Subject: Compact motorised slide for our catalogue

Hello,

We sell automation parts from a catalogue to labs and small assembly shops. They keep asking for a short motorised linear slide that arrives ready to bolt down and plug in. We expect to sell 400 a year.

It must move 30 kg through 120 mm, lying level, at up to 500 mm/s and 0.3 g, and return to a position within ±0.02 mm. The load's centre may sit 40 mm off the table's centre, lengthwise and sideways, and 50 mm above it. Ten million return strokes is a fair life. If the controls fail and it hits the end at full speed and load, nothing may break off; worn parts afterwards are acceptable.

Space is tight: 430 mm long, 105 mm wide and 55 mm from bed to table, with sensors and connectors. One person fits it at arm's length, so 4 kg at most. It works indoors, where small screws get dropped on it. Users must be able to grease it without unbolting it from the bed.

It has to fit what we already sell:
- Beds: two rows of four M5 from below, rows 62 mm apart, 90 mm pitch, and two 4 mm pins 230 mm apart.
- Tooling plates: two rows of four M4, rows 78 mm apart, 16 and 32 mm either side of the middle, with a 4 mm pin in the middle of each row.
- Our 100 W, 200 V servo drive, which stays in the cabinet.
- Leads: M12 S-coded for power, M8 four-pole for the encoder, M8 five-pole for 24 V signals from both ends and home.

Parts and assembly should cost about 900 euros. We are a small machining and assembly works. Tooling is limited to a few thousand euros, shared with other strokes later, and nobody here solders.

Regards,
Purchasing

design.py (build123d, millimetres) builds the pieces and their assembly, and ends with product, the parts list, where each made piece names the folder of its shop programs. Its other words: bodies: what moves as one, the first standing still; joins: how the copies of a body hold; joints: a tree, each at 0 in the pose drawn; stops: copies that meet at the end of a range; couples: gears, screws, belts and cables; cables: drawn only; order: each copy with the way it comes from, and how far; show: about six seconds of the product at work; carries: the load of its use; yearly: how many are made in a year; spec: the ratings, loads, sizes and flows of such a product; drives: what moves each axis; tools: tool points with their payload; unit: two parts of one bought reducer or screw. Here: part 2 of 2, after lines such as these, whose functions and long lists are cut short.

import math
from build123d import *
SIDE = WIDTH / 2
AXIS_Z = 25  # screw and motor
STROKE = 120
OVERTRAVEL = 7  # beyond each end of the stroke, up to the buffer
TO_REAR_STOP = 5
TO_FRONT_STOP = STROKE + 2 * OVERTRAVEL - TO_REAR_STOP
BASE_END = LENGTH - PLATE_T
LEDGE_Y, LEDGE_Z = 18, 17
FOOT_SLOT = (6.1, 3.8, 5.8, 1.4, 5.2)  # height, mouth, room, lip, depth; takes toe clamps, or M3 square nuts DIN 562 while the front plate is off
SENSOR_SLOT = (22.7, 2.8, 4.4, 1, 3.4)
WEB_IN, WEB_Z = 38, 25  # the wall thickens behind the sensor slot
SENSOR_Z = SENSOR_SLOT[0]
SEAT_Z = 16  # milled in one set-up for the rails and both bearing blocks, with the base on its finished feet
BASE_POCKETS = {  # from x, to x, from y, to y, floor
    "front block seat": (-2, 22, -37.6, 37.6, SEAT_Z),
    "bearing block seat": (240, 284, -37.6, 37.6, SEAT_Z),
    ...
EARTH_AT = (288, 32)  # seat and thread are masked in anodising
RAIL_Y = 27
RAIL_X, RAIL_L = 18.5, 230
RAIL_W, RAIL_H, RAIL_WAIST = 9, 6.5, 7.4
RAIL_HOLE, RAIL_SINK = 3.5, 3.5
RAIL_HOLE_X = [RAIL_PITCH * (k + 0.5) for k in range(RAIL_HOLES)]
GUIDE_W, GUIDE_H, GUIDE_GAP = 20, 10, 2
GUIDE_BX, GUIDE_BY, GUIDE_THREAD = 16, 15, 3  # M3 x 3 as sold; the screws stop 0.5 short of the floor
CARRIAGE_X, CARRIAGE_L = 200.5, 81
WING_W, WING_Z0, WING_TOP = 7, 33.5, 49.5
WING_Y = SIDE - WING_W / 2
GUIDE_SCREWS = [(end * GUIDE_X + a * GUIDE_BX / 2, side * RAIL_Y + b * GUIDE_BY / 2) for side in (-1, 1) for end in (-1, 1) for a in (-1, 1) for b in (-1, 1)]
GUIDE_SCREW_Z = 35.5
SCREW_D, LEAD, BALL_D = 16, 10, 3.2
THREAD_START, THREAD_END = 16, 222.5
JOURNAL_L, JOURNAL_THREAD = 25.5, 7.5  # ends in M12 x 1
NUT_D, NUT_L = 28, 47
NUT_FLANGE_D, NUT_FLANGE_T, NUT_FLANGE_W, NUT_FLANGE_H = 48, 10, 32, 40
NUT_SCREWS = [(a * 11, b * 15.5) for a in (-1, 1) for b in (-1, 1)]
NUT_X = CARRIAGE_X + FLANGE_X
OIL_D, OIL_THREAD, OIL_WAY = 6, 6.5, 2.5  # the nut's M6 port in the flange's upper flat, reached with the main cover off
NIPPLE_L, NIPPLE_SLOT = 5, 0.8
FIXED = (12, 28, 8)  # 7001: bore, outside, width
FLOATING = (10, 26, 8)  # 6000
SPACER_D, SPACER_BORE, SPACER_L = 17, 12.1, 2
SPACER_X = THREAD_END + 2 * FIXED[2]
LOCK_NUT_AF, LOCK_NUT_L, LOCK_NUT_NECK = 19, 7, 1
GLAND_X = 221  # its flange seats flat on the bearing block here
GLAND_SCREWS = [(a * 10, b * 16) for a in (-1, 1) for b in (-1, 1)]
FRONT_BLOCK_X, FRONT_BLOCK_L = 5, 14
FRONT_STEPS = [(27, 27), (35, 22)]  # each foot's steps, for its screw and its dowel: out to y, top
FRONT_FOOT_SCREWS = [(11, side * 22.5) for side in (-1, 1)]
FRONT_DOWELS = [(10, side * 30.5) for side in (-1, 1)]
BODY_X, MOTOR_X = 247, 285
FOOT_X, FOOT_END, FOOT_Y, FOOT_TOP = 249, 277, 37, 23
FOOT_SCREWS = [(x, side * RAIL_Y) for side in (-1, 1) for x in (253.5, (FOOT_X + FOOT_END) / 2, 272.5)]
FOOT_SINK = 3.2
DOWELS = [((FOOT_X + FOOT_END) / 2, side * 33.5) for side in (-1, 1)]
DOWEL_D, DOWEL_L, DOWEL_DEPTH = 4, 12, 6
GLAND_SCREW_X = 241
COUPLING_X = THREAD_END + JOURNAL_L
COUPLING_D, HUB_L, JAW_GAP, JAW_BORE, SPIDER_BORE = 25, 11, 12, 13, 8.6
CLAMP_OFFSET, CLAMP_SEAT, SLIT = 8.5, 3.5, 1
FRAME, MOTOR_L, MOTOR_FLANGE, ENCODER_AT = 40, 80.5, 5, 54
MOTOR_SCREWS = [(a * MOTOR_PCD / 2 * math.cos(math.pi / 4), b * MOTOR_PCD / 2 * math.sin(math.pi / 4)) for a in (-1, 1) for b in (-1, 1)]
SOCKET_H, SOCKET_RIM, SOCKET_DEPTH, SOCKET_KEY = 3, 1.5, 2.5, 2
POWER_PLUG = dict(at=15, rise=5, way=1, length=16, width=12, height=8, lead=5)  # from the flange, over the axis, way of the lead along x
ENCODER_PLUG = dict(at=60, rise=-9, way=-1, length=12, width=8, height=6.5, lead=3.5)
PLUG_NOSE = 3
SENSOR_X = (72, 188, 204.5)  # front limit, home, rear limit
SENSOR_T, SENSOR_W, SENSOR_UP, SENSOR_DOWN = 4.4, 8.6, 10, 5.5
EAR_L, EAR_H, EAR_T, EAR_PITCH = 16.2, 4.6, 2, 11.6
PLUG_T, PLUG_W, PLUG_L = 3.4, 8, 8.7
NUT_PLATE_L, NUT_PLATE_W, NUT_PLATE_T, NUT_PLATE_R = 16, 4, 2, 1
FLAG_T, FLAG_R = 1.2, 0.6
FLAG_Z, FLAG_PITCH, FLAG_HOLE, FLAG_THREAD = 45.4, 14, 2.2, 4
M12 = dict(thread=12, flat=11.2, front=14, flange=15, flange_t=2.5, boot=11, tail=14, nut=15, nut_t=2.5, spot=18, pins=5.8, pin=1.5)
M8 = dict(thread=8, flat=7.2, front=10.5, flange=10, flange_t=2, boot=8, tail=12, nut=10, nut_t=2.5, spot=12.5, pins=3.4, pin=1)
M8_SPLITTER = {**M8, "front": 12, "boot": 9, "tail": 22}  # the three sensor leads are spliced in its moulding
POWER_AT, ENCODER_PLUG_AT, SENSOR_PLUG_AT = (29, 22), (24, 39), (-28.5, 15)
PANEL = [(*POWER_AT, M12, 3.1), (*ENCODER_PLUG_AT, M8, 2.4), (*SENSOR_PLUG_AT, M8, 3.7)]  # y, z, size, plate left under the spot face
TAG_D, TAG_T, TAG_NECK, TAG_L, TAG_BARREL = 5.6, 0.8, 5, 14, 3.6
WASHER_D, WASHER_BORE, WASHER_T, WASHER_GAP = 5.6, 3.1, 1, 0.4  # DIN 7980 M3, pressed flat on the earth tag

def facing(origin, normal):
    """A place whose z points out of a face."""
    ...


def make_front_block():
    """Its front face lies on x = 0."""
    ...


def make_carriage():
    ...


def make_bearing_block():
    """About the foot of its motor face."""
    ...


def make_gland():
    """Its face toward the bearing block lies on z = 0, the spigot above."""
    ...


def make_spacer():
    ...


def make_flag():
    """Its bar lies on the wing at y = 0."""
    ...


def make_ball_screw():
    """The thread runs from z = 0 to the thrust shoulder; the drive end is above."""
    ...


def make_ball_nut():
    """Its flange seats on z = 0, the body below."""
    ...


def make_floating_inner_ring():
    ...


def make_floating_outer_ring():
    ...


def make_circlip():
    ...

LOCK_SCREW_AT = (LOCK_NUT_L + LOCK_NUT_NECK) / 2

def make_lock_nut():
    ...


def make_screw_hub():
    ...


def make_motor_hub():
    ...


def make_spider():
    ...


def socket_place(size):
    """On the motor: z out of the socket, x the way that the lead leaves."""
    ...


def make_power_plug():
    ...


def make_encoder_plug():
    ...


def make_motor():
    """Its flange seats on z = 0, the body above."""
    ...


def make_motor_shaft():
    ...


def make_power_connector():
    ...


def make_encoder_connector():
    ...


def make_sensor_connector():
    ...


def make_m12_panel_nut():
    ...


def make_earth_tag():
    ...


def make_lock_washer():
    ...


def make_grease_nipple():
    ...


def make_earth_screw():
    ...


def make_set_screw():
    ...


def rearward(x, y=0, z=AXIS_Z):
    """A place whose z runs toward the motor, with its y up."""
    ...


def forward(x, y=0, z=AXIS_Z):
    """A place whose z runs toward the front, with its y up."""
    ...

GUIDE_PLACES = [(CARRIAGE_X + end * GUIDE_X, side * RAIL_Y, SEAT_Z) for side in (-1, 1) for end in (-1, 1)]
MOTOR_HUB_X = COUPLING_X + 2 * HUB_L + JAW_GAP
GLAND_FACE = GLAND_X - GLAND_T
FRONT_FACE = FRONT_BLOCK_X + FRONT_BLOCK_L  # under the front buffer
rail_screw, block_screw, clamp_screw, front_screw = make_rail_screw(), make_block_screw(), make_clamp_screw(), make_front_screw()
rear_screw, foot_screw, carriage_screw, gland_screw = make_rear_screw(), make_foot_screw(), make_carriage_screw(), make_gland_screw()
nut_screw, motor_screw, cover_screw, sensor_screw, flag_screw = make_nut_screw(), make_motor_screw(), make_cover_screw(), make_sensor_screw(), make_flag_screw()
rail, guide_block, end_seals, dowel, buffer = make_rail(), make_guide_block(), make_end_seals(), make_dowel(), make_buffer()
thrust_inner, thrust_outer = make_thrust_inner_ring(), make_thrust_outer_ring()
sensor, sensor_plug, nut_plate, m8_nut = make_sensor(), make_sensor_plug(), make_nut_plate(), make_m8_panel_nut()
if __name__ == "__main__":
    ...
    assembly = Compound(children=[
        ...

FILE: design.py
        *[Location((RAIL_X, side * RAIL_Y, SEAT_Z)) * rail for side in (-1, 1)],  # Rail
        *[Location((RAIL_X + x, side * RAIL_Y, SEAT_Z + RAIL_H - RAIL_SINK)) * rail_screw for side in (-1, 1) for x in RAIL_HOLE_X],  # Rail screw
        *[Location(place) * guide_block for place in GUIDE_PLACES],  # Guide block
        *[Location(place) * end_seals for place in GUIDE_PLACES],  # End seals
        Location((CARRIAGE_X, 0, 0)) * make_carriage(),  # Carriage-1
        *[Location((CARRIAGE_X + x, y, GUIDE_SCREW_Z)) * carriage_screw for x, y in GUIDE_SCREWS],  # Carriage screw
        Location((NUT_X - NUT_FLANGE_T / 2, 0, AXIS_Z + NUT_FLANGE_H / 2)) * make_grease_nipple(),  # Grease nipple-1
        Location((CARRIAGE_X, -SIDE, 0)) * make_flag(),  # Flag-1
        *[facing((CARRIAGE_X + end * FLAG_PITCH / 2, -SIDE - FLAG_T, FLAG_Z), (0, -1, 0)) * flag_screw for end in (-1, 1)],  # Flag screw
        rearward(THREAD_START) * make_ball_screw(),  # Ball screw-1
        forward(NUT_X) * make_ball_nut(),  # Ball nut-1
        *[forward(NUT_X - NUT_FLANGE_T, y, AXIS_Z + z) * nut_screw for y, z in NUT_SCREWS],  # Nut screw
        Location((FRONT_BLOCK_X, 0, 0)) * make_front_block(),  # Front block-1
        *[Location((x, y, FRONT_STEPS[0][1])) * foot_screw for x, y in FRONT_FOOT_SCREWS],  # Foot screw
        rearward(THREAD_START - FLOATING[2]) * make_floating_inner_ring(),  # Floating inner ring-1
        rearward(THREAD_START - FLOATING[2]) * make_floating_outer_ring(),  # Floating outer ring-1
        forward(THREAD_START - FLOATING[2]) * make_circlip(),  # Circlip-1
        rearward(FRONT_FACE) * buffer,  # Buffer-1
        forward(GLAND_FACE) * buffer,  # Buffer-2
        Location((MOTOR_X, 0, 0)) * make_bearing_block(),  # Bearing block-1
        *[Location((x, y, FOOT_TOP - FOOT_SINK)) * block_screw for x, y in FOOT_SCREWS],  # Block screw
        *[Location((x, y, SEAT_Z - DOWEL_DEPTH)) * dowel for x, y in DOWELS + FRONT_DOWELS],  # Dowel
        rearward(GLAND_X) * make_gland(),  # Gland-1
        *[rearward(GLAND_SCREW_X, y, AXIS_Z + z) * gland_screw for y, z in GLAND_SCREWS],  # Gland screw
        *[rearward(THREAD_END + k * FIXED[2]) * thrust_inner for k in range(2)],  # Thrust inner ring
        *[rearward(THREAD_END + k * FIXED[2]) * thrust_outer for k in range(2)],  # Thrust outer ring
        forward(SPACER_X + SPACER_L) * make_spacer(),  # Spacer-1
        rearward(SPACER_X + SPACER_L) * make_lock_nut(),  # Lock nut-1
        Location((SPACER_X + SPACER_L + LOCK_SCREW_AT, 0, AXIS_Z + FIXED[0] / 2 + 3)) * make_set_screw(),  # Set screw-1
        rearward(COUPLING_X) * make_screw_hub(),  # Screw hub-1
        rearward(COUPLING_X + HUB_L) * make_spider(),  # Spider-1
        forward(MOTOR_HUB_X) * make_motor_hub(),  # Motor hub-1
        *[Location((x, y, AXIS_Z + CLAMP_SEAT)) * clamp_screw for x, y in ((COUPLING_X + HUB_L / 2, CLAMP_OFFSET), (MOTOR_HUB_X - HUB_L / 2, -CLAMP_OFFSET))],  # Clamp screw
        rearward(MOTOR_X) * make_motor(),  # Motor-1
        rearward(MOTOR_X) * make_motor_shaft(),  # Motor shaft-1
        *[rearward(MOTOR_X + MOTOR_FLANGE, y, AXIS_Z + z) * motor_screw for y, z in MOTOR_SCREWS],  # Motor screw
        rearward(MOTOR_X) * socket_place(POWER_PLUG).location * make_power_plug(),  # Power plug-1
        rearward(MOTOR_X) * socket_place(ENCODER_PLUG).location * make_encoder_plug(),  # Encoder plug-1
        *[Location((x, -SIDE, SENSOR_Z)) * sensor for x in SENSOR_X],  # Sensor
        *[Location((x, -SIDE, SENSOR_Z)) * sensor_plug for x in SENSOR_X],  # Sensor plug
        *[Location((x, SENSOR_SLOT[3] - SIDE, SENSOR_Z), (-90, 0, 0)) * nut_plate for x in SENSOR_X],  # Nut plate
        *[facing((x + end * EAR_PITCH / 2, -SIDE - EAR_T, SENSOR_Z), (0, -1, 0)) * sensor_screw for x in SENSOR_X for end in (-1, 1)],  # Sensor screw
        rearward(BASE_END, *POWER_AT) * make_power_connector(),  # Power connector-1
        rearward(BASE_END, *ENCODER_PLUG_AT) * make_encoder_connector(),  # Encoder connector-1
        rearward(BASE_END, *SENSOR_PLUG_AT) * make_sensor_connector(),  # Sensor connector-1
        rearward(BASE_END + PANEL[0][3], *POWER_AT) * make_m12_panel_nut(),  # M12 panel nut-1
        *[rearward(BASE_END + thickness, y, z) * m8_nut for y, z, _, thickness in PANEL[1:]],  # M8 panel nut
        Location((*EARTH_AT, LEDGE_Z)) * make_earth_tag(),  # Earth tag-1
        Location((*EARTH_AT, LEDGE_Z + TAG_T)) * make_lock_washer(),  # Lock washer-1
        Location((*EARTH_AT, LEDGE_Z + TAG_T + WASHER_T)) * make_earth_screw(),  # Earth screw-1
    ])


def copies(name, count):
    return [f"{name}-{k + 1}" for k in range(count)]


def thread(male, d, pitch, start, end):
    return {"male": male, "d": d, "pitch": pitch, "from": list(start), "to": list(end)}


def along_z(male, d, pitch, z0, z1):
    return thread(male, d, pitch, (0, 0, z0), (0, 0, z1))


def lead(d, finish, *points):
    """points: (place, direction), all on the frame."""
    return {"d": d, "finish": finish, "through": [["frame", list(at), list(way)] for at, way in points]}


def sensor_lead(x, y, z, exit_at):
    """From a sensor's plug into the foot slot, along it at (y, z), and through the bay to the splitter."""
    plug_foot, mouth, window = SENSOR_Z - SENSOR_DOWN - PLUG_L, FOOT_SLOT[0], BASE_POCKETS["way from the foot slot"][0]
    end = (BASE_END - M8_SPLITTER["tail"], SENSOR_PLUG_AT[0] + exit_at[0], SENSOR_PLUG_AT[1] + exit_at[1])
    return lead(1.6, "light grey plastic", ((x, -SIDE - 2.2, plug_foot), (0.6, 0.1, -0.8)), ((x + 6, -SIDE - 0.2, mouth), (0.85, 0.5, 0)), ((x + 17, y, z), REAR),
                ((window + 6, y, z), REAR), ((window + 18, y + 5, z), (0.85, 0.5, 0.1)), (end, REAR))


def plug_nose(size):
    return MOTOR_X + size["at"] + size["way"] * (size["length"] / 2 + PLUG_NOSE), FRAME / 2 + SOCKET_H + size["height"] / 2, AXIS_Z + size["rise"]


def power_lead():
    """It bows outward between its two mouldings, so that the plug can be drawn off."""
    start, end = plug_nose(POWER_PLUG), (BASE_END - M12["tail"], *POWER_AT)
    return lead(POWER_PLUG["lead"], "black rubber", (start, REAR), (((start[0] + end[0]) / 2, start[1] + 6, start[2] - 2), (1, 0, -0.2)), (end, REAR))


def encoder_lead():
    """It leaves its plug toward the front, and comes back above it in a loop that leans away from the power lead."""
    (x, y, z), end = plug_nose(ENCODER_PLUG), (BASE_END - M8["tail"], *ENCODER_PLUG_AT)
    r = (end[2] - z) / 2
    loop = [((x - r * math.sin(a), y + (end[1] - y) * a / math.pi, z + r - r * math.cos(a)), (-math.cos(a), 0, math.sin(a))) for a in (k * math.pi / 4 for k in range(5))]
    return lead(ENCODER_PLUG["lead"], "black rubber", *loop, (end, REAR))


def earth_lead():
    start, end = (EARTH_AT[0] + TAG_L, EARTH_AT[1], LEDGE_Z + TAG_BARREL / 2 + 0.1), (BASE_END - M12["tail"], POWER_AT[0] + 2.7, POWER_AT[1] - 2.7)
    return lead(1.8, "green plastic", (start, REAR), ((end[0] - 18, WEB_IN - 2.5, start[2] + 1), REAR), (end, REAR))


UP, FRONT, REAR, NEAR = [0, 0, 1], [-1, 0, 0], [1, 0, 0], [0, -1, 0]
ANODISED = "#cfd4e0 anodised aluminium"
GUIDE = "profile rail carriage miniature 9, long, recirculating balls, 2.55 kN"
BALL_SCREW = "ball screw and nut 16 x 10, C7, preloaded 1 % by oversize balls, narrow flange with M6 oil port, ends machined, 10.8 kN"
THRUST = "angular contact ball bearing 7001, 12 x 28 x 8, sealed, matched for pairing back to back, light preload"
COUPLING = "jaw coupling 25 x 34, clamp hubs 10 and 8, no backlash, 5 N m"
SERVO = "AC servo motor 200 V 100 W, 40 frame, 0.32 N m, 3000 rpm, 17-bit encoder, two keyed sockets"
SENSOR = "slot photo sensor with plug, 24 V DC 15 mA, NPN"

product = {
    "name": "Ball screw linear module 85, stroke 120, built-in 100 W servo",
    "yearly": 400,
    "pieces": {
        "Base": {"folder": "base", "material": "aluminium 6063-T6", "finish": ANODISED},
        "Front plate": {"folder": "front_plate", "material": "aluminium 6061-T6", "finish": ANODISED},
        "Rear plate": {"folder": "rear_plate", "material": "aluminium 6061-T6", "finish": ANODISED},
        "Main cover": {"folder": "main_cover", "material": "aluminium 6063-T6", "finish": ANODISED},
        "Motor cover": {"folder": "motor_cover", "material": "aluminium 6063-T6", "finish": ANODISED},
        "Carriage": {"folder": "carriage", "material": "aluminium 6063-T6", "finish": ANODISED},
        "Bearing block": {"folder": "bearing_block", "material": "aluminium 6061-T6", "finish": ANODISED},
        "Front block": {"folder": "front_block", "material": "aluminium 6061-T6", "finish": ANODISED},
        "Gland": {"folder": "gland", "material": "steel C45", "finish": "blackened steel"},
        "Spacer": {"folder": "spacer", "material": "steel C45", "finish": "blackened steel"},
        "Buffer": {"folder": "buffer", "material": "TPU", "finish": "#c8c020 plastic"},
        "Flag": {"folder": "flag", "material": "steel DC01", "finish": "blackened steel"},
        "Nut plate": {"folder": "nut_plate", "material": "steel DC01", "finish": "zinc steel"},
        "Rail": {"bought": "profile rail miniature 9, ground, 230 long, holes to order at 38", "material": "bearing steel", "finish": "blackened steel", "grams": 87},
        "Guide block": {"bought": GUIDE, "material": "bearing steel", "finish": "ground steel", "grams": 24,
                        "threads": [thread(False, 3, 0.5, (a * GUIDE_BX / 2, b * GUIDE_BY / 2, GUIDE_H), (a * GUIDE_BX / 2, b * GUIDE_BY / 2, GUIDE_H - GUIDE_THREAD)) for a in (-1, 1) for b in (-1, 1)]},
        "End seals": {"bought": GUIDE, "material": "acetal (POM)", "finish": "#9a2626 plastic", "grams": 2},
        "Ball screw": {"bought": BALL_SCREW, "material": "bearing steel", "finish": "bright steel", "grams": 345,
                       "threads": [along_z(True, SCREW_D, LEAD, 0, THREAD_END - THREAD_START),
                                   along_z(True, 12, 1, COUPLING_X - THREAD_START - JOURNAL_THREAD, COUPLING_X - THREAD_START)]},
        "Ball nut": {"bought": BALL_SCREW, "material": "bearing steel", "finish": "grey steel", "grams": 195,
                     "threads": [along_z(False, SCREW_D, LEAD, NUT_FLANGE_T - NUT_L, NUT_FLANGE_T),
                                 thread(False, OIL_D, 1, (0, NUT_FLANGE_H / 2, NUT_FLANGE_T / 2), (0, NUT_FLANGE_H / 2 - OIL_THREAD, NUT_FLANGE_T / 2))]},
        "Thrust inner ring": {"bought": THRUST, "material": "bearing steel", "finish": "ground steel", "grams": 7},
        "Thrust outer ring": {"bought": THRUST, "material": "bearing steel", "finish": "ground steel", "grams": 15},
        "Floating inner ring": {"bought": "BEARING 6000"},
        "Floating outer ring": {"bought": "BEARING 6000"},
        "Circlip": {"bought": "shaft circlip DIN 471 10 x 1, groove 9.6 x 1.1", "material": "spring steel", "finish": "blackened spring steel", "grams": 0.4},
        "Lock nut": {"bought": "bearing lock nut M12x1, 19 across flats, 7 high", "material": "steel", "finish": "blackened steel", "grams": 10,
                     "threads": [along_z(False, 12, 1, 0, LOCK_NUT_L), thread(False, 3, 0.5, (0, LOCK_NUT_AF / 2, LOCK_SCREW_AT), (0, FIXED[0] / 2, LOCK_SCREW_AT))]},
        "Set screw": {"bought": "ISO4026 M3x3"},  # it presses the lock nut's brass pad on the thread
        **{name: {"bought": COUPLING, "material": "aluminium", "finish": "aluminium", "grams": 14,
                  "threads": [thread(False, 3, 0.5, (CLAMP_OFFSET, -SLIT / 2, HUB_L / 2), (CLAMP_OFFSET, -9, HUB_L / 2))]} for name in ("Screw hub", "Motor hub")},
        "Spider": {"bought": COUPLING, "material": "TPU", "finish": "red plastic", "grams": 3},
        "Clamp screw": {"bought": "ISO4762 M3x10"},
        "Motor": {"bought": SERVO, "material": "aluminium", "finish": "black paint", "grams": 482},
        "Motor shaft": {"bought": SERVO, "material": "steel", "finish": "bright steel", "grams": 18},
        "Power plug": {"bought": "servo power plug, 4 pins, keyed, latching, moulded on its lead, 250 V, 5 A, IP65", "material": "PA66", "finish": "black plastic", "grams": 5},
        "Encoder plug": {"bought": "servo encoder plug, 4 pins, keyed, latching, moulded on its lead, 30 V, 1 A, IP65", "material": "PA66", "finish": "black plastic", "grams": 3},
        "Sensor": {"bought": SENSOR, "material": "PBT", "finish": "#333333 plastic", "grams": 2},
        "Sensor plug": {"bought": SENSOR, "material": "PBT", "finish": "#333333 plastic", "grams": 1},
        **{name: {"bought": bought, "material": "brass, nickel plated", "finish": "nickel", "grams": grams, "threads": [along_z(True, size["thread"], 1, 0, size["front"])]}
           for name, bought, size, grams in (
               ("Power connector", "panel plug M12 S, 3 pins and leading PE, rear mount with flat, moulded on its lead, 630 V, 12 A, IP67", M12, 14),
               ("Encoder connector", "panel plug M8 A, 4 pins, rear mount with flat, moulded on its lead, 30 V, 3 A, IP67", M8, 6),
               ("Sensor connector", "panel plug M8 B, 5 pins, rear mount with flat, moulded splitter to three leads, 30 V, 3 A, IP67", M8, 7))},
        "M12 panel nut": {"bought": "hex lock nut M12x1, 15 across flats, 2.5 high", "material": "brass, nickel plated", "finish": "nickel", "grams": 1.7, "threads": [along_z(False, 12, 1, 0, M12["nut_t"])]},
        "M8 panel nut": {"bought": "hex lock nut M8x1, 10 across flats, 2.5 high", "material": "brass, nickel plated", "finish": "nickel", "grams": 0.8, "threads": [along_z(False, 8, 1, 0, M8["nut_t"])]},
        "Earth tag": {"bought": "crimp ring terminal M3, bare, 0.5-1.5 mm2", "material": "copper", "finish": "tin", "grams": 0.6},
        "Lock washer": {"bought": "spring lock washer M3, DIN 7980, square section, 3.1 x 5.6 x 1", "material": "spring steel", "finish": "zinc steel", "grams": 0.1},
        "Earth screw": {"bought": "ISO4762 M3x8"},
        "Grease nipple": {"bought": "flush funnel grease nipple M6, headless, slotted", "material": "brass", "finish": "brass", "grams": 1, "threads": [along_z(True, OIL_D, 1, 0, -NIPPLE_L)]},
        "Label": {"bought": "self-adhesive warning label 86 x 36", "material": "PET", "finish": "white plastic", "grams": 0.6},
        "Dowel": {"bought": "ISO2338 4x12"},
        "Rail screw": {"bought": "socket head cap screw ISO 4762 M3x10, class 12.9", "material": "steel", "finish": "blackened steel", "grams": 1, "threads": [along_z(True, 3, 0.5, 0, -10)]},
        "Block screw": {"bought": "ISO4762 M3x10", "finish": "zinc steel"},
        "Front screw": {"bought": "ISO4762 M3x10"},
        "Rear screw": {"bought": "ISO4762 M3x10"},
        "Foot screw": {"bought": "ISO4762 M5x20"},
        "Carriage screw": {"bought": "ISO4762 M3x12"},
        "Gland screw": {"bought": "ISO4762 M3x25"},
        "Nut screw": {"bought": "ISO4762 M4x16"},
        "Motor screw": {"bought": "ISO4762 M4x12", "finish": "blackened steel"},
        "Cover screw": {"bought": "countersunk socket screw DIN 7991 M2.5x8", "material": "steel", "finish": "blackened steel", "grams": 0.35, "threads": [along_z(True, 2.5, 0.45, -1.3, -8)]},
        "Sensor screw": {"bought": "countersunk socket screw DIN 7991 M2x5", "material": "steel", "finish": "blackened steel", "grams": 0.15, "threads": [along_z(True, 2, 0.4, -1.1, -5)]},
        "Flag screw": {"bought": "button head socket screw M2x4", "material": "steel", "finish": "blackened steel", "grams": 0.15, "threads": [along_z(True, 2, 0.4, 0, -4)]},
    },
    "bodies": {
        "frame": ["Base-1"],
        "carriage": ["Carriage-1", "Ball nut-1", "Flag-1", "Grease nipple-1", *copies("Guide block", 4), *copies("End seals", 4), *copies("Carriage screw", 16),
                     *copies("Nut screw", 4), *copies("Flag screw", 2)],
        "spindle": ["Ball screw-1", "Floating inner ring-1", "Circlip-1", *copies("Thrust inner ring", 2), "Spacer-1", "Lock nut-1", "Set screw-1",
                    "Screw hub-1", "Spider-1", "Motor hub-1", *copies("Clamp screw", 2), "Motor shaft-1"],
    },
    "joins": [
        *[[pin, "Base-1", "press"] for pin in copies("Dowel", 4)],
        ["Buffer-1", "Front block-1", "press"], ["Buffer-2", "Gland-1", "press"],
        ["Power plug-1", "Motor-1", "snap"], ["Encoder plug-1", "Motor-1", "snap"],
        ["Circlip-1", "Ball screw-1", "snap"],
        ["Screw hub-1", "Ball screw-1", "clamp"], ["Motor hub-1", "Motor shaft-1", "clamp"],
        ["Label-1", "Main cover-1", "glue"],
    ],
    "joints": [
        {"name": "slide", "type": "slide", "on": "frame", "moves": "carriage", "at": [CARRIAGE_X, 0, AXIS_Z], "axis": [1, 0, 0], "range": [-TO_FRONT_STOP, TO_REAR_STOP]},
        {"name": "screw", "type": "hinge", "on": "frame", "moves": "spindle", "at": [THREAD_END, 0, AXIS_Z], "axis": [1, 0, 0]},
    ],
    "stops": [{"joint": "slide", "at": -TO_FRONT_STOP, "between": ["Ball nut-1", "Buffer-1"]}, {"joint": "slide", "at": TO_REAR_STOP, "between": ["Ball nut-1", "Buffer-2"]}],
    "couples": [{"follows": "screw", "drive": "slide", "ratio": -360 / LEAD, "between": ["Ball screw-1", "Ball nut-1"], "unit": True}],
    # 0.32 N m rated and 0.95 N m peak, through a lead of 10 at 85 %; 3000 rpm
    "drives": [{"joint": "slide", "by": ["Motor-1", "Motor shaft-1"], "rated": 170, "peak": 505, "speed": 500, "brake": False}],
    "tools": [{"on": "Carriage-1", "at": [CARRIAGE_X, 0, WING_TOP], "payload_kg": 30}],
    "carries": [{"on": ["Carriage-1"], "newtons": 295}],  # lying level; upright use needs a braked motor
    # The servo drive with its breaker and the 24 V supply with its 1 A fuse stand in the machine's cabinet; its stop button opens the drive's safe torque off input.
    # Motor rail: 200 V three-phase from the drive, 1.1 A rated, 3.5 A peak; M12 S connector (U, V, W, PE; 12 A), sheathed lead 4 x 0.5 mm2, power plug (5 A).
    # Earth: the PE pin feeds the motor, the connector's shell with the rear plate, and by a lead of its own the screw in the base.
    # Encoder rail: 5 V, 0.1 A from the drive; M8 A connector (5 V, 0 V, data +, data -), encoder lead, encoder plug.
    # Sensor rail: 24 V, 45 mA; M8 B connector (24 V, 0 V, front limit, home, rear limit), its splitter, a three-core lead to each sensor's plug.
    # The limits go to the drive's overtravel inputs, conduct while the beam is clear, and stay dark down to a squeezed buffer. They stop the rated load
    # short of the buffers up to 300 mm/s
    "cables": [
        power_lead(),
        encoder_lead(),
        earth_lead(),
        sensor_lead(SENSOR_X[0], -38.5, 7.8, (1.2, 1.2)),
        sensor_lead(SENSOR_X[1], -38.3, 6.1, (1.2, -1.2)),
        sensor_lead(SENSOR_X[2], -40.1, 7, (-1.2, 0)),
    ],
    # Screws in the drive, the guide and the flag take medium thread locker
    "order": [
        {"put": ["Base-1"]},
        *[{"put": [f"Nut plate-{k}"], "from": FRONT, "travel": SENSOR_X[k - 1] + NUT_PLATE_L} for k in (3, 2, 1)],
        {"put": copies("Dowel", 2), "from": UP, "travel": 25},
        {"put": copies("Rail", 2), "from": UP, "travel": 25},
        {"put": copies("Rail screw", 12), "from": UP, "travel": 25},
        *[{"put": [f"Guide block-{k}", f"End seals-{k}"], "from": FRONT, "travel": 245} for k in (2, 1, 4, 3)],
        {"group": "drive", "steps": [
            {"put": ["Ball screw-1", "Ball nut-1"]},
            {"put": ["Grease nipple-1"], "from": UP, "travel": 10},
            {"put": ["Carriage-1"], "from": REAR, "travel": 105},
            {"group": "gland", "steps": [{"put": ["Gland-1"]}, {"put": ["Buffer-2"], "from": FRONT, "travel": 10}]},  # spigot ground first, to the depth gauged from this block's face to this pair of bearings, plus the nip
            {"put": ["@gland"], "from": REAR, "travel": 55},
            *[{"put": [f"Thrust inner ring-{k}", f"Thrust outer ring-{k}"], "from": REAR, "travel": 45} for k in (1, 2)],
            {"put": ["Spacer-1"], "from": REAR, "travel": 25},
            {"put": ["Lock nut-1"], "from": REAR, "travel": 25},
            {"put": ["Set screw-1"], "from": UP, "travel": 20},
            {"put": ["Bearing block-1"], "from": REAR, "travel": 45},
            {"put": copies("Gland screw", 4), "from": REAR, "travel": 75},
            {"put": ["Screw hub-1", "Spider-1", "Motor hub-1"], "from": REAR, "travel": 45},
            {"put": ["Motor-1", "Motor shaft-1"], "from": REAR, "travel": 30},
            {"put": copies("Motor screw", 4), "from": REAR, "travel": 90},
            {"put": copies("Clamp screw", 2), "from": UP, "travel": 30},
        ]},
        {"put": ["@drive"], "from": UP, "travel": 40},
        {"put": copies("Block screw", 6), "from": UP, "travel": 40},
        {"put": copies("Carriage screw", 16), "from": UP, "travel": 30},
        {"put": copies("Nut screw", 4), "from": FRONT, "travel": 170},  # with the carriage at the rear, where the thrust bearings centre the nut
        {"group": "front", "steps": [{"put": ["Front block-1"]}, {"put": ["Buffer-1"], "from": REAR, "travel": 10}]},
        {"put": ["@front"], "from": FRONT, "travel": 30},
        {"put": ["Dowel-3", "Dowel-4"], "from": UP, "travel": 40},
        {"put": copies("Foot screw", 2), "from": UP, "travel": 45},
        {"put": ["Floating inner ring-1", "Floating outer ring-1"], "from": FRONT, "travel": 20},
        {"put": ["Circlip-1"], "from": FRONT, "travel": 10},
        {"put": ["Front plate-1"], "from": FRONT, "travel": 25},
        {"put": copies("Front screw", 4), "from": FRONT, "travel": 20},
        {"group": "rear", "steps": [
            {"put": ["Rear plate-1"]},
            {"put": ["Power connector-1", "Encoder connector-1", "Sensor connector-1"], "from": FRONT, "travel": 20},  # with their leads
            {"put": ["M12 panel nut-1", *copies("M8 panel nut", 2)], "from": REAR, "travel": 15},
        ]},
        {"put": ["@rear"], "from": REAR, "travel": 30},
        {"put": copies("Rear screw", 4), "from": REAR, "travel": 25},
        {"put": ["Earth tag-1"], "from": UP, "travel": 30},
        {"put": ["Lock washer-1"], "from": UP, "travel": 30},
        {"put": ["Earth screw-1"], "from": UP, "travel": 35},
        *[{"put": [plug], "path": [[0, SOCKET_H, 0], [0, 0, 35]]} for plug in ("Encoder plug-1", "Power plug-1")],
        *[{"put": [f"Sensor-{k}", f"Sensor plug-{k}"], "from": NEAR, "travel": 15} for k in (1, 2, 3)],  # the plugs are fed out through the foot slot
        {"put": copies("Sensor screw", 6), "from": NEAR, "travel": 15},
        {"put": ["Flag-1"], "from": UP, "travel": 25},
        {"put": copies("Flag screw", 2), "from": NEAR, "travel": 15},
        {"put": ["Main cover-1"], "from": UP, "travel": 20},
        {"put": ["Motor cover-1"], "from": UP, "travel": 20},
        {"put": copies("Cover screw", 6), "from": UP, "travel": 15},
        {"put": ["Label-1"], "from": UP, "travel": 10},
    ],
    "show": [
        {"move": {"slide": OVERTRAVEL - TO_FRONT_STOP}, "seconds": 1.8},
        {"move": {"slide": OVERTRAVEL - TO_FRONT_STOP + STROKE / 3}, "seconds": 0.9},
        {"move": {"slide": OVERTRAVEL - TO_FRONT_STOP + 2 * STROKE / 3}, "seconds": 0.9},
        {"move": {"slide": OVERTRAVEL - TO_FRONT_STOP}, "seconds": 1},
        {"move": {"slide": 0}, "seconds": 1.4},
    ],
    "spec": {
        "size": [None, None, WING_TOP],
        "grams": 3600,
        "volts": 200, "watts": 100,
        "work": [{"drive": "slide", "by": "motor", "out": "slide", "travel": STROKE, "newtons": 140, "rated": 170}],  # 30 kg, carriage, screw and rotor at 0.3 g, friction and the drag of the nut's preload
        "loads": [{"on": "Carriage-1", "newtons": 170, "way": [1, 0, 0], "at": [CARRIAGE_X, -WING_Y, WING_TOP]}],
    },
}
